**Background**

A toy company wants a mini remote control robot for children from three years. It stands in a child's palm, drives over tables and smooth floors, dances to music and serves sweets from a small tray. The infrared handset and the tray already exist. The maker is a plastics moulder with a hand assembly line.

**Goals**

- Drive ahead at 80 mm/s or more on fresh cells, and spin on the spot on command.
- Obey the 38 kHz handset from any side; light its eyes and play sounds.
- Carry the tray in both hands, 5 g with its load, without tipping. The tray has two upright tabs, 49 mm apart on centres, each 4 mm fore and aft and 2 mm thick.
- Arms that a child can pose through at least 80°, and a head that turns at least 25° each way. Both stay where they are put.
- At least one hour of play from a set of cells.

**Constraints**

- 200,000 robots a year, at a works cost of at most €5 with cells, without handset and tray.
- At most 95 mm high, 65 mm wide and 60 mm deep in any pose; at most 55 g with cells.
- Power: LR44 button cells (11.6 × 5.4 mm), 4.5 V in all. A child must not reach them without a tool, and the fastener must stay on its cover.
- Abuse tests: falls from 850 mm, and a 67 N pull and 0.34 N m twist on any part that a child can grip. Pushing the robot by hand must not break its drive.
- Moulds open in a straight line, with side slides only where the use demands them. Assembly is by hand with screwdriver, hand press, soldering iron and glue.

## Design

**What the brief comes down to**

The loads of use are tiny: the robot weighs 0.4 to 0.5 N and the tray 0.05 N. The abuse tests size the shells and joints, and the weak button cells size the drive. Three LR44 give 4.5 V through about 9 ohms when fresh and 3.3 V through 12 ohms when spent.

**1. One motor that drives and spins**

Two motors, one to a wheel, would be the simple way to spin. They cost a second motor, worm and transistor bridge. They also starve the electronics. On spent cells (3.3 V, less 0.3 V in the diode against reversed cells), two blocked 40 ohm motors and the speaker (some 93 ohms as driven) make about 16.5 ohms. The rail is then 3.0 × 16.5 / 28.5 = 1.7 V, and the infrared receiver needs 2.0 V. One motor and the speaker make 28 ohms and leave 3.0 × 28 / 40 = 2.1 V.

One motor with a freewheel on one side would be cheaper still. In reverse, though, the robot would circle round its standing wheel, 11.7 mm off centre.

So the motor's direction chooses the path. The right wheel is always geared to the motor. The left wheel gets its turn through a pinion on a swinging arm. Running ahead, that pinion drives through an idler and both wheels roll forward. In reverse the arm swings 156° to its other stop and the pinion drives the left wheel's gear directly. That wheel still rolls forward while the right one runs back. A small spring brakes the pinion on its pin, so that the gear train carries the arm round; the teeth then pull it into mesh.

**2. Worm first, then spur gears**

The 6 × 12 mm coreless motor runs at about 12,000 rpm. Spur gears alone would need three stages of about 4.5 : 1 for the reduction of 89. A single-start worm on 40 teeth does most of it in one mesh, and 9 teeth into 20 do the rest: 40 × 20 / 9 = 89.

- Speed with sound and eyes on: 3.84 V × 0.8 duty − 0.015 A × 40 ohms = 2.47 V. At 2 mN m/A that is 1,236 rad/s, and 1,236 / 89 × 7 mm = 97 mm/s.
- Torque: the motor gives 0.13 mN m when blocked. Running ahead takes an estimated 0.02, and spinning with the tray 0.03.
- Torque at the wheels: 0.13 × 89 × 0.43 worm efficiency = 5 mN m.

The worm's lead angle is 4.8°, so it locks once friction exceeds about 0.08. That holds the robot still without a brake, but a pushing hand then loads the teeth. A tyre pressed down with 15 N at a friction of 0.7 gives 15 × 0.7 × 7 = 74 mN m, and the teeth bear an estimated 65.

Each wheel is therefore sprung onto six sloping dogs. Without any friction they hold 2.5 N × 3.55 mm × tan 30° = 5.1 mN m, just above the motor's best. With friction they should slip at 8 to 10.

**3. Standing on two wheels and a roller**

The 14 mm wheels sit under the body and a free roller stands 16.2 mm ahead of their axle. With the hands at shoulder height, the tray's tabs are 18.6 mm ahead of the roller. If the loaded tray is centred on them, its moment is 5 g × 18.6 mm = 93 g mm, so a 40 g robot stays down if its own centre of mass lies 2.3 mm or more behind the roller. The three cells alone, 5.85 g at 17.9 mm behind the roller, give 105 g mm, and the rest is centred behind it too. A screw boss at the heel, 1.3 mm above the floor, catches the robot when it rocks back, and the controller ramps the motor in 0.15 s.

**4. Shells that part across the shoulders**

A left and right split would put a seam down the face and leave the shoulders to be fastened separately. With front and rear shells, the seam passes through shoulders, neck and hips. Arms and drive unit are laid in seats that the seam halves, and trapped. The head closes round a flange on the neck in the same way.

Each arm is one moulding with a tubular peg, 8 mm outside and about 5.7 mm inside. A 67 N outward pull at the grip, 30.6 mm from the shoulder, puts 67 × 30.6 / 37.5 mm³ + 67 / 25 mm² = 57 MPa on it. The arms are polycarbonate, which bears some 90 in bending; ABS would bear 65, and leave little for falls. The corners where the peg meets its flange and the arm are still sharp in the model. Polycarbonate is notch-sensitive, so they must be rounded.

Friction comes from an O-ring at each shoulder and at the neck, with a 1 mm cord squeezed by 0.2 mm. All three get a silicone grease that its maker clears for polycarbonate, as a wrong one can crack the arms. An error of 0.1 mm on a diameter changes that squeeze by only 0.05; a rigid moulded pinch would lose its grip. Ribs in the flanges' gaps end the travel at 90° for the arms and 30° each way for the head.

**5. Cells in one stack across the back**

Cells side by side would need two end contacts and two links. One stack, 16.2 mm long, needs two contacts. It lies behind a 2 mm acetal door with two tongues and an M1.6 screw in a brass insert. A nylon washer keeps the screw on the door.

**6. Electronics and leads**

The main board stands in the chest before the cells, and the contacts' tags are soldered straight into it. The head board carries two blue LEDs and the receiver, which looks up through a 3 mm square opening in the crown, so no side is favoured. Four thin wires pass through the neck's 6 mm bore and loop in the back of the head to take its turn. All leads are soldered, which saves plugs. The speaker's leads are 50 mm long, so that the open shells can lie side by side.

**How the pieces are made**

- Shells, side pods, arms, helmet, door and gearbox halves: injection moulded, the arms in polycarbonate, the door in acetal copolymer and the rest in ABS, with draft and walls mostly 1.1 to 1.2 mm. Only undercuts such as the shoulder's dish take slides.
- Visor: injection moulded smoked polycarbonate.
- Worm, gears, swing arm, hubs, wheels and roller: injection moulded acetal. One 12-tooth pinion serves as swing pinion and idler.
- Tyres: moulded natural rubber, stretched on.
- Axles and gear pins: headed from stainless wire and knurled, with no turning. Bores that take a knurl are held to ±0.035 mm.
- Cell contacts: stamped from stainless spring steel, nickel plated.
- Springs: coiled stainless wire.
- Circuit boards: 0.8 mm FR4, etched and reflowed.
- Bought: motor, speaker, slide switch, LEDs, receiver, cells, O-rings, two plain steel pins, eleven 1.7 mm tapping screws, and the door's screw, washer and insert.

**Order of assembly**

1. Set the insert with heat and press contacts and switch into the rear shell; fit and solder the main board and the switch's leads.
2. Put spring, wheel and hub on each axle, pass it through its gearbox half and press on its gear.
3. Lay shaft, idler, swing arm, cluster gear, motor with worm, and roller in the left half. Grease the gears, keep the clutches dry, close with three screws and try both directions.
4. Solder the motor's leads, then lay drive and arms, with their O-rings, in the rear shell. Glue the speaker into the front shell, solder its leads and the neck wires to the main board, close the shells with four screws from behind, and screw on the pods.
5. Stretch the O-ring over the neck's flange, solder the neck wires to the head board, put visor and head board in the helmet front, and close the helmet round the neck with two screws.
6. Put in the cells and screw on the door.

For service the same screws open head, body and gearbox, in that order; only the leads limit how far the parts come away.

**Check against the brief**

- Height 85 mm of 95, width 57.8 mm of 65, depth about 54 mm of 60 with the hands straight ahead: met.
- Mass: aimed at 40 g; the pieces come to an estimated 47 g of the 55 allowed. To be weighed.
- Speed: 97 mm/s calculated against 80, met on paper; about 78 at 1.3 V a cell. Spin on the spot: the drag spring's friction is an estimate, to be tested.
- Handset from any side, eyes and sounds: to be tested. Light from lower than some 35° above level doesn't reach the receiver's lens directly, so the opening needs a light guide that stands proud of it. On spent cells the rail is 3.0 − 0.04 × 12 = 2.5 V, and blue LEDs want nearly 3: the eyes need red LEDs or a voltage booster.
- Tray: each hand leaves 4.7 mm for the 4 mm tab. At 49 mm centres the 2 mm tab ends 25.5 mm from the middle, and the finger plate begins at 25.7 mm: it fits. The gap has no floor, so what the tray rests on must be checked on the tray itself. Tipping to be tested.
- Arms 90° against 80°, head 30° each way against 25°: met. Holding friction to be tested.
- Play: 0.12 Ah / 0.04 A = 3 h at the rated capacity, less at this drain. To be tested.
- Cells behind a tool-operated, captive screw: met as drawn, if the door withstands the falls.
- Pull across an arm that stands at its stop: missed. 67 N × 30.6 mm = 2.05 N m is six times the 0.34 N m at which the stop already carries 23 MPa. Before release the stop's rib, shut in by the shells, must be made to break off at about 0.8 N m, which puts 54 MPa on the arm's peg, of the 90 that it bears: the arm then turns into line with the pull, and nothing sharp comes within reach. How its thumb passes the side pod, which stands 0.8 mm in the way, has to be tried, and once the stop is gone the arms can be set deeper than 60 mm. The section at which the rib breaks has still to be worked out; the model's rib isn't yet made to break off.
- Falls, twist and other pulls: to be tested. The seam splits the neck, whose stress under 67 N across the head has still to be worked out. In ABS the shoulder (57 of 65 MPa) and the door (an estimated 50 of 65 when the cells strike it) would have little margin. A broken door frees cells that a child can swallow, and a broken shoulder is sharp, so the arms are polycarbonate and the door is acetal copolymer, which lye from a leaking cell doesn't attack. Both bear some 90 MPa in bending: the shoulder carries 57 of them, and the door an estimated 55, as acetal is stiffer than ABS and takes the blow harder. Both must still pass the pulls and falls.
- Pushing by hand: the clutch's slip torque is to be tested.
- Hand assembly: screwdriver, press, iron and glue do every step, met. Moulds: not yet shown; every slide, such as those behind the arm pegs' flanges, has to be listed with the use that demands it.
- Cost: not costed; parts, moulding and handwork must be added up against the €5 before release. One motor, soldered leads, headed pins and shared gears serve it.

Two more margins are thin. The receiver has 0.1 V in hand on spent cells with the motor blocked, and the small gears' contact ratio falls to an estimated 1.05 with all play taken up. Both must still be tried, the one on spent cells and the other in the loosest gearboxes.

design.py (build123d, millimetres) builds the pieces and their assembly, and ends with product, the parts list, where each made piece names the folder of its shop programs. Its other words: bodies: what moves as one, the first standing still; joins: how the copies of a body hold; joints: a tree, each at 0 in the pose drawn; holds_by: the pair that keeps a setting, or hand, or load; flexible: thin and springy; stops: copies that meet at the end of a range; couples: gears, screws, belts and cables; rolls: how it runs on the floor; springs: their two ends; cables: drawn only; order: each copy with the way it comes from, and how far; show: about six seconds of the product at work; along: threaded on before the wire is fixed; yearly: how many are made in a year; spec: the ratings, loads, sizes and flows of such a product; turn: leaves its place by turning; drives: what moves each axis; tools: tool points with their payload; tolerances: datums, sizes and fits that matter, by piece. Part 1 of 3:

FILE: design.py
import math
from functools import cache

from build123d import *

# The robot faces -y, its left is +x, and the shells part in the plane y = 0.
# This is the robot alone, with empty hands: its clip-in tray and its infrared handset are separate articles, and are not drawn.

WALL, DRAFT = 1.2, 1
SLOPE = math.tan(math.radians(DRAFT))
FRONT, REAR, LEFT, RIGHT = -1, 1, 1, -1

# Tapping screws 1.7 x 6 and their bosses
SCREW_D, SCREW_L, SCREW_HEAD_D, SCREW_HEAD_H = 1.7, 6, 3.2, 1.4
PILOT_D, PILOT_DEPTH, CLEAR_D, BOSS_D = 1.35, 5.6, 1.9, 3.6
WELL_D, TUBE_D, SEAT_T = 3.4, 5.2, 1.2
LEAD_IN = 0.3

# Helmet. Rows: height, half width, depth from the seam, fullness (2 is an ellipse)
HEAD_YAW, NECK_SWING = -7, 30
CROWN_Z, DOME_Z, DOME_HALF = 85, 66.6, 16.8
DOME_FRONT, DOME_REAR, DOME_FULL = (19.3, 2.6), (17.1, 2.3), 2.08
BROW_Z, CHEEK_Z, BAND = 69.9, 66.1, (16.1, 18.6, 2.6)
FACE = [(50.1, 8.2, 12.2, 2.1), (52, 10.3, 14.1, 2.2), (54, 11.9, 15.5, 2.25), (57, 13.8, 17.1, 2.35), (60, 15.2, 18.1, 2.45), (63, 16.1, 18.7, 2.55), (67.2, 16.5, 19, 2.6)]
NAPE = [(51.6, 10, 10.8, 2.2), (52.6, 11.8, 13.8, 2.5), (54.2, 13.2, 15.2, 2.65), (57, 14.5, 15.9, 2.55), (61.5, 16, 16.7, 2.35)]  # back of the neck
COLLAR, CHIN_Z = [(49, 11.8, 12.8, 2.1), (55, 11.4, 12.4, 2.1)], 49.6
CREST_Z, CREST_HALF, CREST_SPREAD, CREST_SHIFT = 75.9, 3.1, 27, (0, -1.3, -0.8)
EAR_Z, EAR_X, EAR_R, EAR_FOOT_R = 66.2, 17.7, 4.8, 6.3
JAW_Z, JAW_X = 53.1, 14.5
SKYLIGHT = 3
VISOR_Y, VISOR_HALF, VISOR_LIP = -9.4, 13.9, 1.1
HEAD_ROOM = [(50.2, 10.1, 11, 2.1), (52.5, 10.1, 12.4, 2.2), (54.5, 10.8, 14.3, 2.25), (57, 12.5, 15.8, 2.35), (60, 13.9, 16.9, 2.45), (63, 14.8, 17.5, 2.55), (67, 15, 17.5, 2.6),
             (71, 15, 17.4, 2.6), (75, 13.9, 16.1, 2.6), (78.5, 11.6, 13.5, 2.6), (81, 9, 10.5, 2.6), (82.7, 6, 7, 2.6), (83.7, 2.2, 2.6, 2.6)]
HEAD_ROOM_REAR = [(50.2, 10.1, 11, 2.1), (52.5, 10.3, 12, 2.4), (54.5, 11.9, 14, 2.7), (57, 13.2, 14.7, 2.6), (60, 14.3, 15.3, 2.45), (63, 15.1, 15.7, 2.35), (67, 15.6, 15.9, 2.3),
                  (71, 15.2, 15.5, 2.3), (75, 13.9, 14.2, 2.3), (78.5, 11.6, 11.9, 2.3), (81, 9, 9.2, 2.3), (82.7, 6, 6.2, 2.3), (83.7, 2.2, 2.3, 2.3)]
HEAD_SCREWS, HEAD_PILOT_Y = [(-7, 60), (7, 60)], -15.3  # the pilots are cored down to the wall
HEAD_PINS, PIN_D, PIN_L, HEAD_SOCKET_Y = [(-10.6, 77), (10.6, 77)], 1.6, 2, 7
EYE_X, EYE_Z, EYE_Y = 7.3, (BROW_Z + CHEEK_Z) / 2, -10.7
LED_D, LED_L = 3, 5.16

# Neck and shoulders: a greased O-ring, squeezed by a fifth, keeps each where it is put, and a rib in a gap of its flange ends its range
CORD, SQUEEZE, GROOVE_W, STOP_T, STOP_GAP = 1, 0.2, 1.35, 2.6, 0.2

# Neck: a hollow post whose flange the helmet closes under
NECK_D, NECK_BORE, NECK_FOOT_D, NECK_FLANGE_D, NECK_FLOOR, NECK_FLANGE_T = 9, 6, 12.8, 14.6, 1.2, 1.5
NECK_SEAT_D, NECK_TOP = NECK_D + 2 * (CORD - SQUEEZE), CHIN_Z + GROOVE_W + NECK_FLANGE_T

# Body. Rows as for the helmet; profiles are (y, z)
CHEST = [(31.7, 10.6, 12.2, 3.8), (32.3, 12.9, 14.1, 3.9), (33.3, 14.5, 15.4, 4), (35.2, 15.8, 16.5, 4.3), (38, 16.4, 17.2, 4.5), (41.5, 16.5, 17.7, 4.4), (44, 16.2, 17.7, 4.2), (46, 15.7, 16.3, 4), (47.7, 15.1, 13, 3.8), (48.9, 14.2, 7.5, 3.6), (49.4, 13, 3, 3.4)]
BACK = [(31.7, 10.6, 7, 4), (32.3, 12.9, 8.5, 4), (33.3, 14.3, 9.5, 4), (35.2, 14.8, 10.5, 4), (41.5, 14.8, 10.8, 4), (46, 14.8, 10.6, 4), (47.7, 14.7, 10.2, 4), (48.9, 14.2, 8.3, 3.8), (49.4, 13, 4, 3.4)]
CHEST_ROOM = [(33, 9.7, 11.6, 3.6), (33.7, 11.9, 13.7, 4), (35.3, 13.2, 15.2, 4.6), (38, 13.4, 16.1, 5.1), (44, 13.4, 16.5, 5.1)]
WAIST = (11.2, 13.6, 4.6)
NECK_RING, RING_TOP = [(43, 12.6, 14, 2.9), (47.3, 12.6, 13.9, 2.9), (48.2, 12.3, 13.4, 2.8), (48.9, 11.4, 12, 2.7)], 48.7
FLANK_HALF, FLANK_Y = 13, -6
HIP_HALF, HIP_FLAT, HIP_LOW, HIP_TOP, HIP_BEVEL, BACK_Y = 14.9, 12.8, 6.3, 27.2, 2.2, 12.9
APRON = [(-19.9, 6.9), (-20.6, 13.2), (-18.4, 20.7), (-14.2, 24.8), (-7.5, 26.8)]
SCOOP_HALF, SCOOP_Z, SCOOP_Y, SCOOP_R = 10.9, 17.4, -10.5, 3.2
BELLY_HALF, BELLY = 7.3, [(-12, 29.9), (-15.3, 29.4), (-15.8, 26.7), (-18.3, 19), (-18.5, 16), (-12, 16)]
SLOT_Z, SLOT = 30.8, (3.9, 1.3)
KEEL_HALF, KEEL = 11.2, [(-15, 4.4), (-18.9, 4.6), (-19.9, 7.6), (-15, 7.6)]
YOKE_HALF, YOKE_Z, YOKE_Y, YOKE_R = 11.4, 44.8, -7, 2.2
STUD_X, STUD_Y, STUD_Z, STUD_R = 6.9, -12.9, 45, 2.7
VENTS, VENT_PITCH, VENT_Z, VENT = 5, 1.55, 46.2, (0.9, 1.9, 0.4)
SHOULDER_Z, SHOULDER_X, SHOULDER_R, SHOULDER_FACE_R = 42.2, 17, 6.7, 5.2
DISH_X, DISH = 14.8, [(0, 10, 11, 5), (0.25, 12.4, 13, 6), (0.9, 14.2, 14.6, 6.5), (2.1, 15.6, 16, 7)]  # rise, half length, half height, corner
PACK_HALF, PACK_Y, PACK_TOP = 13.9, 2.5, 47.3
INNER_HALF = HIP_HALF - WALL
CENTRING_Z = 28.6
CHEST_SCREWS, HIP_SCREWS = [(-7.5, 42.2), (7.5, 42.2)], [(-11.8, 17.5), (11.8, 17.5)]  # the hip screws' tubes pass 0.9 over the tyres
CHEST_PILOT_Y, HIP_PILOT_Y = -16.1, -18.3  # the pilots are cored down to the wall
HIP_NOSE_D, HIP_NOSE_L, HIP_SCREW_L = 3.8, 4.2, 10  # the rear shell reaches forward, so that the front's core pins stay short

# Side pods
POD_FLAT_X, POD_SIDE_X, POD_GAP, POD_WALL = 17.8, 20.4, 0.2, 1.1
# Side views: the front arc, the rear arc beyond a step that clears the elbow, and the lower edge
POD = ([(-16.8, 4.6), (-16.4, 14), (-15.3, 21), (-12, 25.9), (-7.2, 28.1)], [(-6.4, 27.4), (0, 27.4), (7, 26.4), (11, 23), (12.6, 15), (13.2, 5.4)], [(11.4, 2.6), (-10.6, 2.4)])
POD_SIDE = ([(-11.8, 3.7), (-13.2, 14), (-12.6, 20), (-10.1, 24.5), (-6.9, 26.7)], [(-6.2, 26.3), (0, 26.6), (6.4, 25.5), (10.2, 22.3), (11.9, 15), (12.4, 5.7)], [(10.9, 3.2), (-10, 3)])
POD_DISCS = [(-1.5, 15.8, 10.1, 21), (-0.5, 16.3, 9.2, 21.6)]  # y, z, radius, face x
POST_Z, POD_WELL_D = 21.7, 6.3
POST, POST_PLAY = (4.8, 3.6), 0.1  # the oval post by which the gearbox carries the body
POD_PEG_Z, POD_PEG_D, POD_PEG_BORE = 12.7, 4.2, 2.4  # a hollow peg keeps the pod from turning: 35 MPa at 0.34 N m

# Arms. Stations: front or upper edge (y, z), rear or lower edge (y, z), base x, crown x, fullness at each of the two edges
PAD = [(-9.7, 38.6, 2.5, 33.7, 19.5, 28, 4.8, 3), (-10.4, 40.1, 3.6, 34.9, 18.5, 28.8, 5, 3), (-9.3, 43.5, 5.7, 38.6, 16.5, 28.7, 4.8, 2.9), (-7.6, 46.6, 6.5, 42.8, 16.5, 27.3, 4.2, 2.7),
       (-5.7, 48.8, 5.7, 46.4, 16.5, 25, 3.4, 2.6), (-3.5, 50.1, 3.8, 48.8, 16.5, 21.8, 2.7, 2.5), (-1, 50.5, 1.3, 50.1, 16.5, 18.4, 2.2, 2.2)]
LIMB = [(-8.4, 42, 1.6, 38.5, 18.5, 27.2, 4.8, 3), (-9.4, 38.5, 0.4, 34.6, 19.5, 27.7, 4.8, 3), (-10.3, 36.1, -2.4, 30.8, 20.6, 28.2, 4.8, 2.9), (-11.4, 35.4, -6.8, 28.3, 20.8, 28.4, 4.6, 2.8),
        (-13.6, 35.4, -12, 27.2, 20.8, 28.7, 4.2, 2.8), (-17.5, 35, -17, 27.3, 21.5, 28.6, 3.9, 2.9), (-22.2, 34.4, -22.2, 27.1, 22.4, 28.2, 3.8, 3.2)]
ARM_WALL = 1.1
CUFF = [(-10.9, 35.9, -10.9, 26.8, 20.6, 28.4, 5, 3.4), (-13.6, 35.85, -13, 26.9, 20.6, 28.45, 4.6, 3.2), (-16, 35.3, -16, 27.35, 21, 28.3, 4, 2.9), (-18, 34.7, -18, 27.6, 21.4, 28.1, 3.8, 2.8)]  # the forearm's raised cuff
RIM = [(17.3, 52), (17.3, 47), (18, 42.3), (20.3, 40.6), (21.6, 35), (21.7, 24)]  # the open inner side, (x, z)
WRIST = [(21.6, -12), (23.5, -22.3)]  # the same along the forearm, (x, y)
ARM_RIB = (-9, 37.6, 2, 33.4)
PAD_SCALLOP = (35.9, -4.3, 37.6, 8)  # centre and radius of the hollow in the pad's hem
PALM_X, PALM_Y, PALM_R, HAND_LOW, HAND_TOP = 25.3, -24.6, 2.6, 26.7, 34.6
FINGERS = [(25.2, -21.9), (25.2, -27.1), (26.8, -27.4), (26.6, -30.4), (25.7, -31.9), (23.5, -32), (23.5, -33), (26.7, -33.3), (27.2, -32.6), (28.2, -28.6), (28.6, -24), (28.2, -21.9)]
KNUCKLES, KNUCKLE_R = [(26.7, -32.5), (27.8, -27.7)], 0.85
THUMB = (22.3, -25.2, 1.5, 32.8, 34.3)  # tip centre, tip radius, underside, top
HAND_PLATE, HAND_PLATE_X = [(-26.3, 27.6), (-22.5, 27.6), (-22.5, 33.6), (-26.3, 33.6)], 28.9  # the back of the hand
# The shoulder's peg is a tube from its flange to the skin: its neck bends with 54 MPa at 67 N on the hand. The stop meets the cut end of tube and flange: 23 MPa at 0.34 N m
PEG_D, PEG_BORE, PEG_FLANGE_D, PEG_FLANGE_T = 8, 5.6, 9.6, 2.2
PEG_PLAY, PEG_RING_X, PEG_ROOM, SHOULDER_STOP_Y = 0.2, (INNER_HALF + SHOULDER_X) / 2, PEG_FLANGE_D / 2 + 0.3, 2.4
ARM_RANGE = (-80, 10)


def corner(a, b, opposite):
    """The angle between two sides of a triangle."""
    return math.degrees(math.acos((a * a + b * b - opposite * opposite) / (2 * a * b)))


# Drive: worm into 40 teeth, then 9 into 20 for the right wheel. Running ahead, the swing pinion drives the left wheel through an idler;
# in reverse it swings over and drives it directly, so that the robot spins on the spot. All of it
MODULE, WORM_MODULE, PRESSURE, SHIFT, DEDENDUM, ROOT_ROUND = 0.4, 0.3, 20, 0.2, 1.4, 0.3
THINNED, WORM_THINNED = 0.05, 0.03
WORM_WHEEL_TEETH, PINION_TEETH, IDLER_TEETH, GEAR_TEETH = 40, 9, 12, 20
RATIO = WORM_WHEEL_TEETH * GEAR_TEETH / PINION_TEETH
# Every gear runs on steel. The plays move a pair of centres by 0.11 at most: closed by that, no spur mesh binds; opened, its contact ratio is 1.05 or more
RUN, LOOSE, END_PLAY = 0.06, 0.2, 0.15  # on the diameter of a gear's steel shaft, of other running and slip fits, and at each end
MESH, IDLER_MESH, SWING_R, SWING_MESH, IDLER_R = 5.87, 6.48, 4.35, 4.94, 5.6  # cluster and idler to axle, cluster to swing pinion, that to idler, cluster to idler
WORM_D, WORM_L, WORM_PRESS, WORM_RELIEF = 3.6, 6.1, 0.1, 0.04
WHEEL_D, TYRE_T, WHEEL_X, WHEEL_W, WHEEL_WEB, TYRE_STRETCH = 14, 1.2, 10.4, 2.6, 1.4, 0.15
AXLE, CLUSTER_Y = (4.2, WHEEL_D / 2), 0.5
TYRE_GAP, POST_RELIEF = 0.7, 0.15  # behind each tyre, and between the gearbox's post and the hip screws' tubes
CLUSTER = (CLUSTER_Y, AXLE[1] + math.sqrt(MESH**2 - (AXLE[0] - CLUSTER_Y) ** 2))
TO_AXLE = math.degrees(math.atan2(AXLE[1] - CLUSTER[1], AXLE[0] - CLUSTER[0]))
TO_IDLER = TO_AXLE + corner(IDLER_R, MESH, IDLER_MESH)
SWING_AHEAD = TO_IDLER + corner(IDLER_R, SWING_R, SWING_MESH)
SWING_SPIN = 360 + TO_AXLE - corner(SWING_R, MESH, IDLER_MESH)
SEAM_X = -2.4  # of the gearbox; motor and worm lie in it, to the right of the swing pinion's way
MOTOR_D, MOTOR_L, MOTOR_SHAFT_D, MOTOR_SHAFT_L, MOTOR_LEAD_D = 6, 12, 0.8, 4, 0.8
MOTOR_Y, MOTOR_Z, WORM_GAP = CLUSTER[0] - (WORM_MODULE * WORM_WHEEL_TEETH + WORM_D) / 2, 16.1, 0.7
MOTOR_RIBS, MOTOR_RIB_W, MOTOR_GRIP, CRADLE_D, CRADLE_WALL = (3, 9), 0.8, 0.09, 6.1, 0.95  # crush ribs, from the motor's face
CRADLE_NOTCH = (-7.8, 26.9)  # its upper front corner makes room for the speaker
SHAFT_D, SHAFT_L, SHAFT_END_X, SHAFT_PLAY, KNURL = 1, 18, 9.3, 0.02, 0.1  # the cluster's shaft is a push fit, shut in between two blind holes
WORM_WHEEL_W, SUN_X, CLUSTER_COLLAR_D = 1.6, 3.1, 2  # the cluster's left pinion ends 0.8 short of the left wheel's gear, and 0.35 with all end play taken up
KNURL_BORE_BAND = 0.035  # each way, on the bores that take a knurl
GEAR_X, GEAR_W, COLLAR_D, COLLAR_L = 3.9, 2, 3.4, 0.2
BEARING_X, BEARING_END_X, BEARING_WALL = GEAR_X + GEAR_W + COLLAR_L + END_PLAY, 9.85, 1
AXLE_D, AXLE_TAIL_D, AXLE_SEAT_D, AXLE_HEAD = 2, 1.3, 2.6, (4.2, 0.7)
# Each wheel is sprung onto the dogs of its hub, and clicks over them at 8 to 10 mN m. The motor gives 5 at most, and the teeth bear 65
HUB_X, HUB_FACE_X, HUB_D, HUB_FLANGE = BEARING_END_X + END_PLAY, WHEEL_X + WHEEL_W - WHEEL_WEB, 3.8, (8.6, 1)
DOGS, DOG_R, DOG_H, DOG_TOP, DOG_FLANK = 6, (3, 4.1), 0.3, 0.5, 30
CLUTCH_SPRING = {"wire": 0.35, "outer": 3.6, "active_coils": 3, "free_length": 5.2, "fitted_length": 3.2}  # 2.5 N
AXLE_HEAD_X = WHEEL_X + WHEEL_W + CLUTCH_SPRING["fitted_length"]
PINION_X, PINION_L, PINION_CUP = 1.2, 4.7, (2.2, 0.8)
# The drag spring brakes the swing pinion on its pin, so that the cluster carries the arm round: 0.05 mN m at a friction of 0.1, five times its weight's moment
DRAG_SPRING = {"wire": 0.15, "outer": 1.7, "active_coils": 3, "free_length": 2.5, "fitted_length": 1.6}  # 0.36 N
GEAR_PIN_D, GEAR_PIN_HEAD, GEAR_PIN_TAIL, GEAR_PIN_POINT = 1.2, (2, 0.5), (0.9, 1.7), 0.4
GEAR_PIN_L = DRAG_SPRING["fitted_length"] + PINION_L - PINION_CUP[1]  # from its head to the shoulder that stops the press
IDLER_HEAD_X = PINION_X + PINION_CUP[1] - END_PLAY
ROLLER, ROLLER_D, ROLLER_W, ROLLER_PIN_D, ROLLER_PIN_L = (-12, 3.5), 7, 3, 1.5, 10
CASE_X, CASE_ROOM_X, CASE_WALL, FOOT_X, FORK_X = 9, 7.9, 1.1, 10.3, 2.95
SWING_X, SWING_PLATE_X, SWING_HUB_R, SWING_END_R, SWING_W, SWING_STOP_W = SUN_X + END_PLAY, 6.4, 1.25, 1.6, 1.8, 1.2
SWING_HUB_L = CASE_ROOM_X - END_PLAY - SWING_X
CASE_FLOOR, FLOOR_T, CASE_REAR, SWEEP_R = 1.3, 1, 10.3, 7.8  # the belly is flat, and about as high as the feet
HEEL = (12.2, CASE_FLOOR + 2.15)  # a screw's boss catches the robot when it rocks back; it lands when the roller is 2.8 off the floor
FOOT = [(-15.7, 1.4), (-6.5, 1.4), (-6.5, 8.6), (-15.7, 8.6)]
FOOT_ROOM = [(-14.5, 2.6), (-8.1, 2.6), (-8.1, 7.4), (-14.5, 7.4)]
CASE_SCREWS, CASE_PINS, CASE_PIN_L = [(-12.9, 10.4), (-12.9, 19.6), HEEL], [(-5.7, 3.5), (0, POST_Z)], 3.6  # the pins meet before any shaft does
LUG_T, CASE_BOSS_L, CASE_BOSS_D, CASE_WEB = 1.6, 6.4, 4.3, 1.2

# Cells (IEC LR44), their bay and its door
CELL_D, CELL_H, CELLS, CELL_Z = 11.6, 5.4, 3, 32
BAY_HALF, BAY_W, BAY_WALL, BAY_LIP_X = 9.2, 12, 1.1, 8.35  # at each end a contact slides in behind two lips
NAIL_SCOOP, MARK, MARK_PLACE = (6.6, 1.8), (3, 0.8, 0.3), (5.5, 3.6)  # width and depth over the middle cell; the raised signs of polarity
DOOR_T, DOOR_HALF, DOOR_TAB, DOOR_GAP = 2, 10.2, (8.4, 45.6), 0.15  # it bends with 55 MPa, of the 90 that acetal bears, when the cells fall on it from 850 mm
DOOR_Y, DOOR_LOW, DOOR_TOP = BACK_Y - 1.1, CELL_Z - 7.1, CELL_Z + 7.1
DOOR_SCREW_Z, DOOR_SCREW_D, DOOR_SCREW_L, DOOR_SEAT_Y, TONGUE_X, TONGUE = 42.8, 1.6, 5, DOOR_Y + 1, 7.2, (3.7, 1.1, 1.3)
INSERT_D, INSERT_L, INSERT_Y = 2.6, 3, DOOR_Y - 0.65  # heat-set M1.6, in a blind boss
WASHER_D, WASHER_T = 2.6, 0.4  # it grips the thread under the door, and keeps the screw captive
CONTACT_T, CONTACT_L, CONTACT_W, CONTACT_TAG = 0.2, 11.4, 5.8, (4.2, 1.1)
CONTACT_BARB, CONTACT_LAP, CONTACT_PLAY = (0.8, 2, 0.15), 0.5, 0.05  # a barb on each edge bites into the slot: from, to, height
LEAF_W, LEAF_L, LEAF_ROOT, LEAF_SLOT, LEAF_BEND_R = 2.2, 7.6, 10.2, 0.5, 1
LEAF_PRELOAD = 0.9  # each leaf stands so much further when free: 1.7 N on the longest cells, 0.6 N on the shortest
LEAF_ANGLE = math.degrees(math.asin((BAY_HALF - CONTACT_T - CELLS * CELL_H / 2) / (LEAF_L - 0.1)))

# Electrics
BOARD_T, BOARD_HOLE_D, WIRE_D, WIRE_HOLE_D, TAG_HOLE_D = 0.8, 2.2, 0.6, 0.6, 1.3
MAIN_BOARD, MAIN_Y, MAIN_Z = (22, 16), -2.4, 37.2
BOARD_PEGS, BOARD_PEG_D = [(-7.2, 30.6), (3.2, 30.6)], 1.3  # they place the board while it is soldered
HEAD_BOARD_Y, HEAD_BOARD = -7, [(10.3, 57), (10.3, 62), (13.4, 65), (13.4, 70.5), (4.6, 73.5), (4.6, 81.2)]  # half outline, (x, z)
NECK_PADS, MAIN_NECK_Z, HEAD_NECK_Z = (-2.7, -0.9, 0.9, 2.7), 43.8, 59.5
MOTOR_PADS, SWITCH_PADS, SPEAKER_PADS = [(-1.2, 30.8), (1.2, 30.8)], [(5, 30.6), (6.8, 30.6)], [(-9.4, 35.4), (-9.4, 37.4)]
RECEIVER_Z, LEAD_PITCH, LEAD_HOLE_D = 79.8, 2.54, 0.8
SPEAKER_D, SPEAKER_H, SPEAKER_Y, SPEAKER_Z = 15, 3.5, -11.8, 35.8
SWITCH, SWITCH_Z, SWITCH_LEVER, SWITCH_TRAVEL, SWITCH_PITCH, SWITCH_PIN_L = (8.5, 3.7, 3.5), 21.3, (2, 1.5, 3), 2, 2.5, 3.2
SWITCH_Y, SWITCH_GRIP = BACK_Y - WALL - SWITCH[2], 0.04  # it is pushed into its cradle, and a shelf on the gearbox stands behind it

BASE = (Align.CENTER, Align.CENTER, Align.MIN)


# ---------------------------------------------------------------- ways of drawing


def half_outline(one, other, rise, full, lean):
    """An arch from one point to the other, closed by its chord. full: its fullness at each end; lean: its draft there."""
    one, other, rise = Vector(one), Vector(other), Vector(rise)
    middle, half = (one + other) / 2, (other - one) / 2
    a, b = ((8 * 2 ** (-1 / n) - 4) / 3 for n in full)
    top = max(1 - lean * rise.length / half.length, 0.6)
    poles = [(-1, 0), (-1 + (1 - top) * a, a), (-a * top, 1), (b * top, 1), (1 - (1 - top) * b, b), (1, 0)]
    arch = Edge.make_bspline([middle + half * u + rise * v for u, v in poles], [0, 0, 0, 0, 0.5, 0.5, 1, 1, 1, 1], 3)
    return Wire([arch, Edge.make_line(other, one)])


def evenly(rows, count=16):
    """Rows at even steps, on curves that pass through the given ones and never overshoot them."""
    steps = [math.dist(a, b) for a, b in zip(rows, rows[1:])]
    rates = [[(v - u) / h for u, v in zip(a, b)] for a, b, h in zip(rows, rows[1:], steps)]
    slopes = [rates[0], *([2 * p * q / (p + q) if p * q > 0 else 0 for p, q in zip(a, b)] for a, b in zip(rates, rates[1:])), rates[-1]]
    out = []
    for i in range(count):
        s, k = i * sum(steps) / (count - 1), 0
        while k < len(steps) - 1 and s > steps[k]:
            s, k = s - steps[k], k + 1
        t, h = s / steps[k], steps[k]
        out.append([(1 + 2 * t) * (1 - t) ** 2 * a + t * (1 - t) ** 2 * h * p + t * t * (3 - 2 * t) * b + t * t * (t - 1) * h * q for a, b, p, q in zip(rows[k], rows[k + 1], slopes[k], slopes[k + 1])])
    return out


def half_body(rows, side, past=0.3, count=16):
    """The front or rear half of an upright body through rows. It reaches a little past the seam."""
    y = -past * side
    return Solid.make_loft([half_outline((-a, y, z), (a, y, z), (0, side * b - y, 0), (n, n), 1.5 * SLOPE) for z, a, b, n in (evenly(rows, count) if len(rows) > 2 else rows)])


def limb_body(stations):
    """A body that is round toward +x, through stations."""
    return Solid.make_loft([half_outline((x0, y0, z0), (x0, y1, z1), (x1 - x0, 0, 0), (m, n), 1.5 * SLOPE) for y0, z0, y1, z1, x0, x1, m, n in evenly(stations)])


def wedge(half, low, high, start, end, r=0.0, taper=DRAFT, x=0.0, nose=0.0):
    """A block along y, 2 * half wide from low to high at start, that narrows by taper toward end. r rounds its corners, nose its end."""
    with BuildPart() as block:
        with BuildSketch(Plane.XZ.offset(-start)):
            with Locations((x, (low + high) / 2)):
                RectangleRounded(2 * half, high - low, r) if r else Rectangle(2 * half, high - low)
        extrude(amount=start - end, taper=taper)
        if nose:
            fillet(block.faces().sort_by(Axis.Y)[-1 if end > start else 0].edges(), nose)
    return block.part


def peg(d, start, end, taper=0.5):
    """A round peg or core pin, d across at start, that widens by taper toward end."""
    way = Vector(end) - Vector(start)
    plane = Plane(start, z_dir=way)
    return Solid.make_cone(d / 2, d / 2 + way.length * math.tan(math.radians(taper)), way.length, plane) if taper else Solid.make_cylinder(d / 2, way.length, plane)


def pegs_y(places, d, start, end, taper=0.5):
    return [peg(d, (x, start, z), (x, end, z), taper) for x, z in places]


def pegs_x(places, d, start, end, taper=0.5):
    return [peg(d, (start, y, z), (end, y, z), taper) for y, z in places]


def mouths_x(places, d, at, way):
    """The lead-ins of holes that open at x = at and run toward way."""
    return [Solid.make_cone(d / 2 + LEAD_IN + 0.1, d / 2 - 0.1, LEAD_IN + 0.2, Plane((at - 0.1 * way, y, z), z_dir=(way, 0, 0))) for y, z in places]


def slab_x(points, start, end, taper=0.6, r=0.0):
    """A profile (y, z) drawn out along x, narrowing by taper."""
    with BuildPart() as slab:
        with BuildSketch(Plane.YZ.offset(start)) as profile:
            Polygon(*points, align=None)
            if r:
                fillet(profile.vertices(), r)
        extrude(amount=abs(end - start), dir=(end - start, 0, 0), taper=taper)
    return slab.part


def keep_side(side):
    return Keep.TOP if side == FRONT else Keep.BOTTOM


def around(centre, r, angle):
    return centre[0] + r * math.cos(math.radians(angle)), centre[1] + r * math.sin(math.radians(angle))


def pilots(places, mouth, floor):
    """The pilot holes of screws that go in from behind."""
    return pegs_y(places, PILOT_D + 0.05, mouth + 0.1, floor, -0.52)


def screw_wells(places, seat, back, nose=0.0):
    """The clearance hole and the head's well of screws that go in from behind."""
    return pegs_y(places, CLEAR_D - 0.05, seat - SEAT_T - nose - 0.1, seat + 0.1, 0.6) + pegs_y(places, WELL_D, seat, back, 0.6)


def stop_gap(middle, swing):
    """The gap in a flange that lets it swing so far each way, until it lies flat on the stop rib."""
    apex = around((0, 0), -STOP_T / 2 / math.sin(math.radians(swing)), middle)
    return [apex, *[around(apex, 15, middle + a) for a in (-swing, 0, swing)]]


def oval_post(grow, start, end, taper):
    w, h = (size / 2 + grow for size in POST)
    return slab_x([(-w, POST_Z - h), (w, POST_Z - h), (w, POST_Z + h), (-w, POST_Z + h)], start, end, taper, h - 0.1)


# ---------------------------------------------------------------- head


def dome_rows(depth, full, start):
    """Rows of the helmet's dome, from the latitude start to the crown."""
    rows = []
    for k in range(16):
        t = math.radians(start + (88 - start) * k / 15)
        across = (1 - abs(math.sin(t)) ** DOME_FULL) ** (1 / DOME_FULL)
        rows.append((DOME_Z + (CROWN_Z - DOME_Z) * math.sin(t), DOME_HALF * across, depth * across, full))
    return rows


@cache
def ears_and_jaw_pods():
    with BuildPart() as fittings:
        with BuildSketch(Plane.XY.offset(EAR_Z)) as ear:
            with BuildLine():
                Polyline((EAR_X - 0.25, EAR_R), (EAR_X - 2.3, EAR_FOOT_R), (EAR_X - 3.9, EAR_FOOT_R + 0.1), (EAR_X - 3.9, 0), (EAR_X, 0))
                TangentArc((EAR_X, 0), (EAR_X - 0.25, EAR_R), tangent=(0, 1))
            make_face()
            fillet(ear.vertices().sort_by(Axis.X)[-2], 0.7)
        revolve(axis=Axis((0, 0, EAR_Z), (1, 0, 0)))
        for back, length, height in ((5, 5.6, 2.2), (0.5, 2.3, 2.8), (0.12, 1.8, 2.35), (0, 0.3, 0.4)):
            with BuildSketch(Plane.YZ.offset(JAW_X - back)):
                with Locations((0, JAW_Z)):
                    Ellipse(length, height)
        loft(ruled=True)
        mirror(about=Plane.YZ)
    return fittings.part


def brow_crest(dome):
    with BuildPart() as crest:
        for y, spread in ((19, -0.5), (6, 1.2)):
            with BuildSketch(Plane.XZ.offset(y)):
                low = CREST_Z - spread
                Polygon(*[(s * (CREST_HALF + 2 * spread + (z - CREST_Z) * math.tan(math.radians(CREST_SPREAD))), z) for s, z in ((-1, low), (1, low), (1, 84), (-1, 84))], align=None)
        loft()
        add(dome.translate(CREST_SHIFT), mode=Mode.INTERSECT)
    return crest.part


def band_body(sunk=0.0):
    """The shallow band that runs from ear to ear."""
    return half_body([(z, BAND[0] - sunk, BAND[1] - sunk, BAND[2]) for z in (CHEEK_Z - 0.7, BROW_Z + 0.7)], FRONT)


def helmet_skin(side):
    with BuildPart() as skin:
        if side == FRONT:
            dome = half_body(dome_rows(*DOME_FRONT, 5), FRONT)
            add([dome, half_body(FACE, FRONT)])
            add(wedge(20, CHEEK_Z, BROW_Z, 1, -22, taper=-0.7), mode=Mode.SUBTRACT)
            add(band_body())
            add(brow_crest(dome))
        else:
            add(half_body(NAPE + dome_rows(*DOME_REAR, 0), REAR, count=30))
        add(half_body(COLLAR, side, 0.5))
        add(ears_and_jaw_pods())
        add(wedge(25, CHIN_Z, 90, 0, 25 * side, taper=0.7), mode=Mode.INTERSECT)
    return skin.part


def head_room(side, grow=0.0):
    rows = [(z + grow * max(z - DOME_Z, 0) / (CROWN_Z - DOME_Z), a + grow, b + grow, n) for z, a, b, n in (HEAD_ROOM if side == FRONT else HEAD_ROOM_REAR)]
    with BuildPart() as room:
        add(half_body(rows, side, 1))
        add(pegs_x([(0, EAR_Z)], 2 * (EAR_R - 0.9 + grow), WALL + 0.1 - EAR_X - grow, EAR_X - WALL - 0.1 + grow, 0))  # the ears' hollows
        add(wedge(25, CHIN_Z + NECK_FLOOR - grow, 90, -0.5 * side, 25 * side, taper=0.7), mode=Mode.INTERSECT)
    return room.part


def helmet_notches(side):
    """The crown opening for the infrared receiver, and the bore that squeezes the neck's ring."""
    return [wedge(SKYLIGHT / 2, CROWN_Z - 3, CROWN_Z + 1, -side, side * SKYLIGHT / 2), peg(NECK_SEAT_D, (0, 0, CHIN_Z - 1), (0, 0, CHIN_Z + 2), 0)]


def visor_window():
    return wedge(18, CHEEK_Z + 0.03, BROW_Z - 0.03, VISOR_Y, -22, taper=-0.7)


def visor_way():
    """Grooves that let the visor's ends pass on their way to the window."""
    return wedge(VISOR_HALF + 0.1, CHEEK_Z + 0.02, BROW_Z - 0.02, VISOR_Y - 0.3, 0.5, taper=-0.7)


HEAD_SEAT_Y, VISOR_END = HEAD_BOARD_Y + SEAT_T, HEAD_BOARD_Y - BOARD_T - 0.1


def make_helmet_front():
    board = HEAD_BOARD_Y - BOARD_T
    with BuildPart() as room:
        add(head_room(FRONT))
        add(pegs_y(HEAD_SCREWS, BOSS_D - 0.3, board, -20) + pegs_y(HEAD_PINS, PIN_D + 0.02, 0, -20), mode=Mode.SUBTRACT)
        add([wedge(2, z - 0.35, z + 0.35, 0, -14, taper=-0.5, x=x + math.copysign(2, x)) for x, z in HEAD_PINS], mode=Mode.SUBTRACT)  # fins tie the pins to the wall
    with BuildPart() as shell:
        add(helmet_skin(FRONT))
        add(room.part, mode=Mode.SUBTRACT)
        add([visor_window(), visor_way(), *helmet_notches(FRONT)], mode=Mode.SUBTRACT)
        add(pilots(HEAD_SCREWS, board, HEAD_PILOT_Y), mode=Mode.SUBTRACT)
        add(pegs_y(HEAD_PINS, PIN_D - 0.1, PIN_L, -0.1, 1.4))
    return shell.part


def make_helmet_rear():
    floor = CHIN_Z + NECK_FLOOR
    with BuildPart() as room:
        add(head_room(REAR))
        add(pegs_y(HEAD_SCREWS, TUBE_D, HEAD_BOARD_Y, 18) + pegs_y(HEAD_PINS, BOSS_D - 0.2, 0, 18), mode=Mode.SUBTRACT)
        add(wedge(STOP_T / 2, floor - 1, NECK_TOP, NECK_SEAT_D / 2 + 2 * STOP_GAP, 15, taper=-0.5), mode=Mode.SUBTRACT)  # the neck's stop
    with BuildPart() as shell:
        add(helmet_skin(REAR))
        add(room.part, mode=Mode.SUBTRACT)
        add(pegs_y(HEAD_SCREWS, TUBE_D, HEAD_BOARD_Y, 0))
        add(helmet_notches(REAR), mode=Mode.SUBTRACT)
        add(screw_wells(HEAD_SCREWS, HEAD_SEAT_Y, 18), mode=Mode.SUBTRACT)
        add(pegs_y(HEAD_PINS, PIN_D - 0.02, HEAD_SOCKET_Y, -0.1), mode=Mode.SUBTRACT)
    return shell.part


def visor_room(grow=0.0):
    return half_body([(z, BAND[0] - 2.7 + grow, BAND[1] - 2.4 + grow, BAND[2]) for z in (CHEEK_Z - 2, BROW_Z + 2)], FRONT)


def make_visor():
    """A smoked strip that fills the window from behind. Its lip lies on the helmet's inside, and the head board holds its ends."""
    low, high = CHEEK_Z + 0.1, BROW_Z - 0.1
    with BuildPart() as lip:
        add(head_room(FRONT, -0.06))
        add(wedge(VISOR_HALF - 1, low - VISOR_LIP, high + VISOR_LIP, VISOR_END, -22, taper=0.7), mode=Mode.INTERSECT)
    with BuildPart() as visor:
        add(band_body(0.05))
        add(wedge(VISOR_HALF, low, high, VISOR_END, -22, taper=0.55), mode=Mode.INTERSECT)
        add(lip.part)
        add(visor_room(), mode=Mode.SUBTRACT)
        eyes, nose = [(s * EYE_X, EYE_Z) for s in (LEFT, RIGHT)], EYE_Y - LED_L + LED_D / 2
        add(pegs_y(eyes, LED_D + 0.2, nose, EYE_Y, 2), mode=Mode.SUBTRACT)  # sockets for the eyes
        with Locations(*[(x, nose, z) for x, z in eyes]):
            Sphere(LED_D / 2 + 0.09, mode=Mode.SUBTRACT)
    return visor.part


# ---------------------------------------------------------------- body


@cache
def shoulder_bosses():
    with BuildPart() as bosses:
        with BuildSketch(Plane.XY.offset(SHOULDER_Z)):
            with BuildLine():
                Polyline((SHOULDER_X, SHOULDER_FACE_R), (SHOULDER_X, 0), (DISH_X - 1, 0), (DISH_X - 1, SHOULDER_R), (DISH_X - 0.2, SHOULDER_R))
                RadiusArc((DISH_X - 0.2, SHOULDER_R), (SHOULDER_X, SHOULDER_FACE_R), 2.7)
            make_face()
        revolve(axis=Axis((0, 0, SHOULDER_Z), (1, 0, 0)))
        mirror(about=Plane.YZ)
    return bosses.part


def neck_post():
    under = NECK_TOP - NECK_FLANGE_T
    with BuildPart() as post:
        with BuildSketch(Plane.XZ):
            r, foot, flange = NECK_D / 2, NECK_FOOT_D / 2, NECK_FLANGE_D / 2
            Polygon((0, RING_TOP - 0.6), (foot, RING_TOP - 0.6), (foot, CHIN_Z - 0.08), (r, CHIN_Z - 0.02), (r, under - 0.03), (flange, under + 0.05), (flange, NECK_TOP - 0.05), (0, NECK_TOP + 0.05), align=None)
        revolve(axis=Axis.Z)
        with BuildSketch(Plane.XY.offset(under - 0.2)):
            Polygon(*stop_gap(90, NECK_SWING), align=None)
            Circle(NECK_SEAT_D / 2 + STOP_GAP, mode=Mode.SUBTRACT)
        extrude(amount=2, mode=Mode.SUBTRACT)
    return post.part


def apron_profile(x, back, inset=0.0):
    """The apron seen from the side, set back by back in front and less toward its top."""
    (y0, z0), *arc = [(y + (back + inset) * (1 - max(z - 14, 0) / 26), z - (0.55 * back + inset) * max(z - 14, 0) / 13) for y, z in APRON]
    top = (x, 1, arc[-1][1] + HIP_TOP - APRON[-1][1])
    with BuildLine() as line:
        Spline(*[(x, y, z) for y, z in arc], top)
        Polyline((x, *arc[0]), (x, y0, z0 + 0.4 + inset), (x, y0 + 0.7, z0 - 0.25 + inset), (x, 1, HIP_LOW + inset), top)
    return Face(line.wire())


def front_hip(inset=0.0):
    with BuildPart() as hip:
        stations = [(HIP_HALF + 0.2, HIP_BEVEL + 0.6), (HIP_HALF - 0.5, HIP_BEVEL / 2), (HIP_FLAT + 0.7, 0.3), (HIP_FLAT - 0.3, 0)]
        loft([apron_profile(s * (x - 0.6 * inset), back, inset) for s, order in ((-1, 1), (1, -1)) for x, back in stations[::order]], ruled=True)
        add(wedge(HIP_HALF - inset, 0, 40, 0.8, -22, taper=0.7), mode=Mode.INTERSECT)
        add(wedge(SCOOP_HALF + inset, SCOOP_Z - inset, 40, SCOOP_Y + inset, -22, SCOOP_R + inset, -3), mode=Mode.SUBTRACT)
        if not inset:
            fillet([e for e in hip.edges().filter_by(GeomType.BSPLINE) if abs(e.center().X) < SCOOP_HALF + 0.7 and e.center().Z > SCOOP_Z - 1.4 and e.center().Y < SCOOP_Y - 0.5], 0.6)
    return hip.part


def waist(inset=0.0):
    return half_body([(z, WAIST[0] - inset, WAIST[1] - inset, WAIST[2]) for z in (14 + inset, 36)], FRONT, 0.4)


def belly_plate():
    with BuildPart() as plate:
        add(slab_x(BELLY, -BELLY_HALF - 1, BELLY_HALF + 1, 0))
        with BuildSketch(Plane.XY.offset(10)):
            Polygon((-BELLY_HALF - 0.6, -11), (-BELLY_HALF, -19), (BELLY_HALF, -19), (BELLY_HALF + 0.6, -11), align=None)
        extrude(amount=25, mode=Mode.INTERSECT)
        fillet([e for e in plate.edges() if e.center().Y < -12.5 and e.center().Z > 16.5], 0.5)
    return plate.part


def shoulder_dish(side):
    with BuildPart() as dish:
        for rise, length, height, r in DISH:
            with BuildSketch(Plane.YZ.offset(side * (DISH_X + rise))):
                with Locations((1, SHOULDER_Z + 6)):
                    RectangleRounded(2 * length, 2 * height, r)
        loft(ruled=True)
    return dish.part


def front_body_skin():
    with BuildPart() as chest:
        add(half_body(CHEST, FRONT))
        add([shoulder_dish(LEFT), shoulder_dish(RIGHT)], mode=Mode.SUBTRACT)
        add(wedge(YOKE_HALF, YOKE_Z, 60, YOKE_Y, -20, YOKE_R, -2), mode=Mode.SUBTRACT)
        fillet([e for e in chest.edges().filter_by(GeomType.BSPLINE) if abs(e.center().X) < YOKE_HALF + 0.8 and YOKE_Z - 0.8 < e.center().Z < 49 and e.center().Y < YOKE_Y - 0.5], 0.5)
        add(wedge(YOKE_HALF - 0.6, RING_TOP - 0.1, 60, 1, YOKE_Y - 1, 0.8, -2), mode=Mode.SUBTRACT)
    with BuildPart() as ring:
        add(half_body(NECK_RING, FRONT, 0.5))
        add(wedge(20, 40, RING_TOP, 0.6, -20), mode=Mode.INTERSECT)
        with BuildSketch(Plane.XZ.offset(NECK_RING[1][2] - VENT[2])):
            with Locations((0, VENT_Z)), GridLocations(VENT_PITCH, 0, VENTS, 1):
                RectangleRounded(*VENT[:2], 0.25)
        extrude(amount=1, mode=Mode.SUBTRACT)
    with BuildPart() as studs:
        with BuildSketch(Plane.XY.offset(STUD_Z)):
            with BuildLine():
                Polyline((STUD_X, STUD_Y - STUD_R), (STUD_X, STUD_Y + 3), (STUD_X + STUD_R + 0.1, STUD_Y + 3), (STUD_X + STUD_R, STUD_Y))
                RadiusArc((STUD_X + STUD_R, STUD_Y), (STUD_X, STUD_Y - STUD_R), STUD_R)
            make_face()
        revolve(axis=Axis((STUD_X, 0, STUD_Z), (0, 1, 0)))
        mirror(about=Plane.YZ)
    with BuildPart() as skin:
        for form in (chest.part, ring.part, studs.part, waist(), front_hip(), belly_plate(), shoulder_bosses(), neck_post()):
            add(form)
        add(wedge(FLANK_HALF, 20, 34.5, 0.7, FLANK_Y, 1.2, nose=0.9))
        add(slab_x(KEEL, -KEEL_HALF - 0.5, KEEL_HALF + 0.5, 0, 0.5) & wedge(KEEL_HALF, 0, 12, -13, -21, taper=3))
        split(bisect_by=Plane.XZ, keep=keep_side(FRONT))
    return skin.part


def front_body_room(grow=0.0):
    wall = WALL - grow
    with BuildPart() as chest:
        add(half_body([(z - grow, a + grow, b + grow, n) for z, a, b, n in CHEST_ROOM], FRONT, 0.6))
        add(wedge(20, 30, YOKE_Z - wall - 0.1, 0.7, -20), mode=Mode.INTERSECT)
    with BuildPart() as ring:
        add(half_body([(z, NECK_RING[1][1] - wall - 1, NECK_RING[1][2] - wall - 0.2, NECK_RING[1][3]) for z in (40, 49)], FRONT, 0.5))
        add(wedge(20, 30, RING_TOP - wall, 0.7, -20), mode=Mode.INTERSECT)
    with BuildPart() as room:
        for form in (chest.part, ring.part, waist(wall), front_hip(wall)):
            add(form)
        add(pegs_y([(s * (STUD_X - 0.2), STUD_Z + 0.6) for s in (LEFT, RIGHT)], STUD_R - 0.7 + 2 * grow, STUD_Y - 1.1 - grow, -7, DRAFT))
        add(wedge(FLANK_HALF - wall, 20, 36, 0.7, FLANK_Y + wall, 0.5))
        add(wedge(KEEL_HALF - wall - 0.2, KEEL[1][1] + wall - 0.1, 10, KEEL[0][0], KEEL[1][0] + wall - 0.3, 0.5))
        add(wedge(INNER_HALF + grow, SHOULDER_Z - PEG_ROOM - grow, SHOULDER_Z + PEG_ROOM + grow, 0.9, -PEG_ROOM - grow, 0.5, 0.7))
        add(slab_x([(y + wall, z) for y, z in ((-10, 28), (-15.5, 27.8), (-18.2, 18.8), (-18.3, 14), (-10, 13.8))], -6, 6, 0) & wedge(BELLY_HALF - wall - 0.3, 10, 32, -8, -19))
    return room.part


def body_notches(side):
    """Half of each opening that lies in the seam: shoulder seats with their rings' grooves, neck bore, the gearbox's posts, the pods' pegs, the axles' ends, and the floor."""
    notches = [peg(NECK_BORE, (0, 0, RING_TOP - 3), (0, 0, 54), 0)]
    for s in (LEFT, RIGHT):
        for d, z in ((PEG_D + PEG_PLAY, SHOULDER_Z), (POD_PEG_D + LOOSE, POD_PEG_Z)):
            notches += pegs_x([(0, z)], d, s * (INNER_HALF - 0.25), s * (SHOULDER_X + 0.5), 0)
        notches += pegs_x([(0, SHOULDER_Z)], PEG_D + 2 * (CORD - SQUEEZE), s * (PEG_RING_X - GROOVE_W / 2), s * (PEG_RING_X + GROOVE_W / 2), 0)
        notches.append(oval_post(POST_PLAY, s * 12.5, s * (HIP_HALF + 0.5), 0))
    if side == FRONT:
        return notches + [wedge(KEEL_HALF + 0.2, 0, 9, 1, FOOT[0][0] - 0.15, taper=0.7), wedge(INNER_HALF - 0.05, 0, 9, 1, AXLE[0] - WHEEL_D / 2 - 0.6, taper=0.7)]
    ends = [wedge(1.5, 0, AXLE[1] + AXLE_HEAD[0] / 2 + 0.3, -1, AXLE[0] + AXLE_HEAD[0] / 2 + 0.5, taper=0.7, x=s * (HIP_HALF - 0.5)) for s in (LEFT, RIGHT)]
    reliefs = [oval_post(POST_RELIEF, s * CASE_X, s * (INNER_HALF - 0.5), 0) for s in (LEFT, RIGHT)]
    return notches + ends + reliefs + [wedge(INNER_HALF - 0.05, 0, 9, -1, CASE_REAR + 0.15, taper=0.7), *[wedge(1.8, 0, 9, 8, AXLE[0] + WHEEL_D / 2 + TYRE_GAP, taper=0.7, x=s * (WHEEL_X + WHEEL_W / 2)) for s in (LEFT, RIGHT)]]


def sound_slot():
    with BuildPart() as slot:
        with BuildSketch(Plane.XZ.offset(-SPEAKER_Y)):
            with Locations((0, SLOT_Z)):
                SlotOverall(*SLOT)
        extrude(amount=2.2)
    return slot.part


def make_front_body():
    board = MAIN_Y - BOARD_T
    with BuildPart() as cup:  # the speaker's seat
        add(pegs_y([(0, SPEAKER_Z)], SPEAKER_D + 2.1, SPEAKER_Y + 1.2, -19, DRAFT))
        add(pegs_y([(0, SPEAKER_Z)], SPEAKER_D - 1.8, -20, SPEAKER_Y + 2, DRAFT), mode=Mode.SUBTRACT)
    with BuildPart() as room:
        add(front_body_room())
        add(cup.part, mode=Mode.SUBTRACT)
        add(pegs_y(CHEST_SCREWS, BOSS_D - 0.3, board, -19) + pegs_y(HIP_SCREWS, BOSS_D - 0.3, -HIP_NOSE_L, -21), mode=Mode.SUBTRACT)
        add([wedge(1.5, z - 1.1, z + 1.1, -HIP_NOSE_L, -21, taper=-0.5, x=x + math.copysign(1.5, x)) for x, z in HIP_SCREWS], mode=Mode.SUBTRACT)  # ties to the wall behind the pods
    with BuildPart() as shell:
        add(front_body_skin())
        add(room.part, mode=Mode.SUBTRACT)
        add([sound_slot(), *body_notches(FRONT)], mode=Mode.SUBTRACT)
        add(pegs_y([(0, SPEAKER_Z)], SPEAKER_D + 0.1, SPEAKER_Y, SPEAKER_Y + 2), mode=Mode.SUBTRACT)
        add(pegs_y(HIP_SCREWS, HIP_NOSE_D + 0.15, -HIP_NOSE_L, 0.1), mode=Mode.SUBTRACT)
        add(pilots(CHEST_SCREWS, board, CHEST_PILOT_Y) + pilots(HIP_SCREWS, -HIP_NOSE_L, HIP_PILOT_Y), mode=Mode.SUBTRACT)
    return shell.part

def rear_body_skin():
    with BuildPart() as back:
        add(half_body(BACK, REAR))
        add(wedge(YOKE_HALF - 0.6, RING_TOP, 60, -1, 12, 0.8, -2), mode=Mode.SUBTRACT)
    with BuildPart() as skin:
        add(back.part)
        add(wedge(PACK_HALF, 20, PACK_TOP, PACK_Y, BACK_Y, 2, nose=0.9))  # the pack's back
        add(wedge(FLANK_HALF, 20, 34.5, -0.7, 4, 1.2))
        add(wedge(HIP_HALF, HIP_LOW, HIP_TOP, -0.8, BACK_Y, 1, 0.7, nose=0.5))
        add([shoulder_bosses(), neck_post()])
        split(bisect_by=Plane.XZ, keep=keep_side(REAR))
    return skin.part


def rear_body_room(grow=0.0):
    wall = WALL - grow
    with BuildPart() as room:
        add(wedge(HIP_HALF - wall, HIP_LOW + wall, HIP_TOP - wall, -0.8, BACK_Y - wall, 0.5, 0.7))
        add(wedge(FLANK_HALF - wall + 0.2, 20, PACK_TOP - wall, -0.7, BACK_Y - wall, 1))
        add(wedge(FLANK_HALF - wall - 0.5, 40, RING_TOP - wall, -0.6, 7.8 + grow, 1))
        add(wedge(INNER_HALF + grow, 34.8 - grow, SHOULDER_Z + PEG_ROOM + grow, -0.9, PEG_ROOM + 0.1 + grow, 0.5, 0.7))
        add(wedge(PACK_HALF - wall - 0.1, 35 - grow, PACK_TOP - wall - 0.1, 3, BACK_Y - wall, 1))
    return room.part


def door_outline(grow, start, end):
    """The plate and the tab for its screw, with round corners."""
    half = [(DOOR_HALF + grow, DOOR_LOW - grow), (DOOR_HALF + grow, DOOR_TOP + grow), (DOOR_TAB[0] / 2 + grow, DOOR_TOP + grow), (DOOR_TAB[0] / 2 + grow, DOOR_TAB[1] + grow)]
    with BuildPart() as plate:
        with BuildSketch(Plane.XZ.offset(-start)) as outline:
            Polygon(*half, *[(-x, z) for x, z in half[::-1]], align=None)
            fillet(outline.vertices(), 1.2)
        extrude(amount=start - end)
    return plate.part


def contact_slot(side):
    """A dovetail in the bay's end wall, whose lips lap over the contact's edges."""
    edge, face = CONTACT_W / 2 + CONTACT_PLAY, BAY_HALF - CONTACT_T - CONTACT_PLAY
    half = [(BAY_LIP_X - 1, edge - CONTACT_LAP), (face - 0.2, edge - CONTACT_LAP), (face, edge), (BAY_HALF, edge)]
    with BuildPart() as slot:
        with BuildSketch(Plane.XZ):
            Polygon(*[(side * x, CELL_Z + s * z) for s in (-1, 1) for x, z in half[::-s]], align=None)
        extrude(amount=BACK_Y, dir=(0, 1, 0), taper=-0.5)
    return slot.part


def polarity_marks():
    """Plus, minus and the outline of a cell, raised on the bay's floor."""
    (length, width, height), (x, z) = MARK, MARK_PLACE
    with BuildPart() as marks:
        with BuildSketch(Plane.XZ.offset(0.2)):
            with Locations((LEFT * x, CELL_Z + z), (RIGHT * x, CELL_Z + z)):
                Rectangle(length, width)
            with Locations((LEFT * x, CELL_Z + z)):
                Rectangle(width, length)
            with Locations((0, CELL_Z + z)):
                Rectangle(length / 2, length)
            with Locations((RIGHT * width, CELL_Z + z)):
                Rectangle(width, 0.7 * length)
        extrude(amount=-height - 0.2)
    return marks.part


def back_openings():
    """What opens toward the back: the cell bay with its nail scoop and the contacts' slots, the door's recess, the screw wells and the switch's slot."""
    top = CELL_Z + BAY_W / 2
    return [
        wedge(BAY_LIP_X, CELL_Z - BAY_W / 2, top, 0, BACK_Y, 1.2, -0.6),
        wedge(NAIL_SCOOP[0] / 2, top - 2, top + NAIL_SCOOP[1], 0, BACK_Y, 1, -0.7),
        *[contact_slot(s) for s in (LEFT, RIGHT)],
        *[wedge(0.55, CELL_Z - 0.9, CELL_Z + 0.9, -BAY_WALL - 0.1, 0.1, taper=0, x=s * (BAY_HALF - 0.55)) for s in (LEFT, RIGHT)],
        door_outline(DOOR_GAP, DOOR_Y, BACK_Y + 1),
        *pegs_y([(0, DOOR_SCREW_Z)], CLEAR_D, INSERT_Y - INSERT_L - 1, BACK_Y, 0),
        *pegs_y([(0, DOOR_SCREW_Z)], INSERT_D - 0.05, INSERT_Y - INSERT_L, BACK_Y, 0.6),
        *pegs_y([(0, DOOR_SCREW_Z)], WASHER_D + 0.2, INSERT_Y, BACK_Y, 0),
        *[wedge(TONGUE[0] / 2 + 0.15, DOOR_LOW - DOOR_GAP, DOOR_LOW + 3.2, DOOR_Y - TONGUE[2] - 0.3, BACK_Y, taper=0, x=s * TONGUE_X) for s in (LEFT, RIGHT)],
        *screw_wells(CHEST_SCREWS, MAIN_Y + SEAT_T, BACK_Y + 1),
        *screw_wells(HIP_SCREWS, SEAT_T, BACK_Y + 1, HIP_NOSE_L),
        wedge((SWITCH_LEVER[0] + SWITCH_TRAVEL + 1) / 2, SWITCH_Z - 1.25, SWITCH_Z + 1.25, BACK_Y - WALL - 0.1, BACK_Y + 1, 0.4, 0),
    ]


def tongue_windows():
    return [wedge(TONGUE[0] / 2 + 0.15, DOOR_LOW - TONGUE[1] - 0.4, DOOR_LOW - DOOR_GAP, DOOR_Y, 9, taper=-1, x=s * TONGUE_X) for s in (LEFT, RIGHT)]


def make_rear_body():
    top, inner = CELL_Z + BAY_W / 2, BACK_Y - WALL
    bay = wedge(BAY_HALF + BAY_WALL, CELL_Z - BAY_W / 2 - BAY_WALL + 0.1, top + BAY_WALL - 0.1, -BAY_WALL, DOOR_Y, 2.3, -0.7)
    scoop = wedge(CHEST_SCREWS[1][0] - 1.5, top - 1, top + NAIL_SCOOP[1] + BAY_WALL - 0.1, -BAY_WALL, DOOR_Y, taper=-0.7)
    tubes = pegs_y(CHEST_SCREWS, TUBE_D, MAIN_Y, DOOR_Y, 0.7) + pegs_y(HIP_SCREWS, TUBE_D - 0.1, 0, DOOR_Y)
    with BuildPart() as shell:
        add(rear_body_skin())
        add(rear_body_room(), mode=Mode.SUBTRACT)
        add([bay, scoop, *tubes])
        add(pegs_y(HIP_SCREWS, HIP_NOSE_D - 0.07, -HIP_NOSE_L, 0.1))
        add([wedge(TUBE_D / 2 - 0.15, top - 1, z, -BAY_WALL, DOOR_Y, taper=-0.7, x=x) for x, z in CHEST_SCREWS])  # webs from the tubes to the bay
        add(pegs_y(BOARD_PEGS, BOARD_PEG_D + 1, MAIN_Y, -BAY_WALL + 0.1) + pegs_y(BOARD_PEGS, BOARD_PEG_D - 0.15, MAIN_Y - BOARD_T - 0.7, MAIN_Y + 0.1, 2.7))
        add(door_outline(1.2, DOOR_Y - 1.1, DOOR_Y))
        add(pegs_y([(0, DOOR_SCREW_Z)], 2 * INSERT_D, INSERT_Y - INSERT_L - 2, DOOR_Y))
        for grow, end, mode in ((1.1, 1.1, Mode.ADD), (0.1, -SWITCH_GRIP, Mode.SUBTRACT)):  # the switch's cradle
            add(wedge(SWITCH[0] / 2 + end, SWITCH_Z - SWITCH[1] / 2 - grow, SWITCH_Z + SWITCH[1] / 2 + grow, inner - 2.4, inner, taper=0), mode=mode)
        for s in (LEFT, RIGHT):  # the shoulders' stops, and ribs whose ends centre the front body
            add(wedge(PEG_FLANGE_T / 2 + 0.1, SHOULDER_Z - STOP_T / 2, SHOULDER_Z + STOP_T / 2, SHOULDER_STOP_Y, inner + 0.2, taper=-0.5, x=s * (INNER_HALF - PEG_FLANGE_T / 2 + 0.1)))
            for start, reach in ((0, 0.4), (-1.5, -0.1)):
                add(wedge(1.3, CENTRING_Z - 0.55, CENTRING_Z + 0.55, start, inner + 0.2 if reach > 0 else 0.5, taper=-0.6, x=s * (FLANK_HALF - WALL + reach - 1.3)))
        add(tongue_windows() + body_notches(REAR), mode=Mode.SUBTRACT)
        for opening in back_openings():
            add(opening, mode=Mode.SUBTRACT)
        add(polarity_marks())
    return shell.part


def make_cell_door():
    with BuildPart() as door:
        add(door_outline(0, DOOR_Y, DOOR_Y + DOOR_T))
        chamfer(door.edges().group_by(Axis.Y)[-1], 0.6)
        for s in (LEFT, RIGHT):
            add(wedge(TONGUE[0] / 2, DOOR_LOW - TONGUE[1], DOOR_LOW + 1.4, DOOR_Y - TONGUE[2] - 0.05, DOOR_Y - 0.05, taper=0, x=s * TONGUE_X))
            add(wedge(TONGUE[0] / 2, DOOR_LOW, DOOR_LOW + 1.4, DOOR_Y - 0.5, DOOR_Y + 0.5, taper=0, x=s * TONGUE_X))
        add(pegs_y([(0, DOOR_SCREW_Z)], WELL_D, DOOR_SEAT_Y, BACK_Y + 2), mode=Mode.SUBTRACT)
        add(pegs_y([(0, DOOR_SCREW_Z)], CLEAR_D - 0.1, INSERT_Y, BACK_Y, 0), mode=Mode.SUBTRACT)
    return door.part
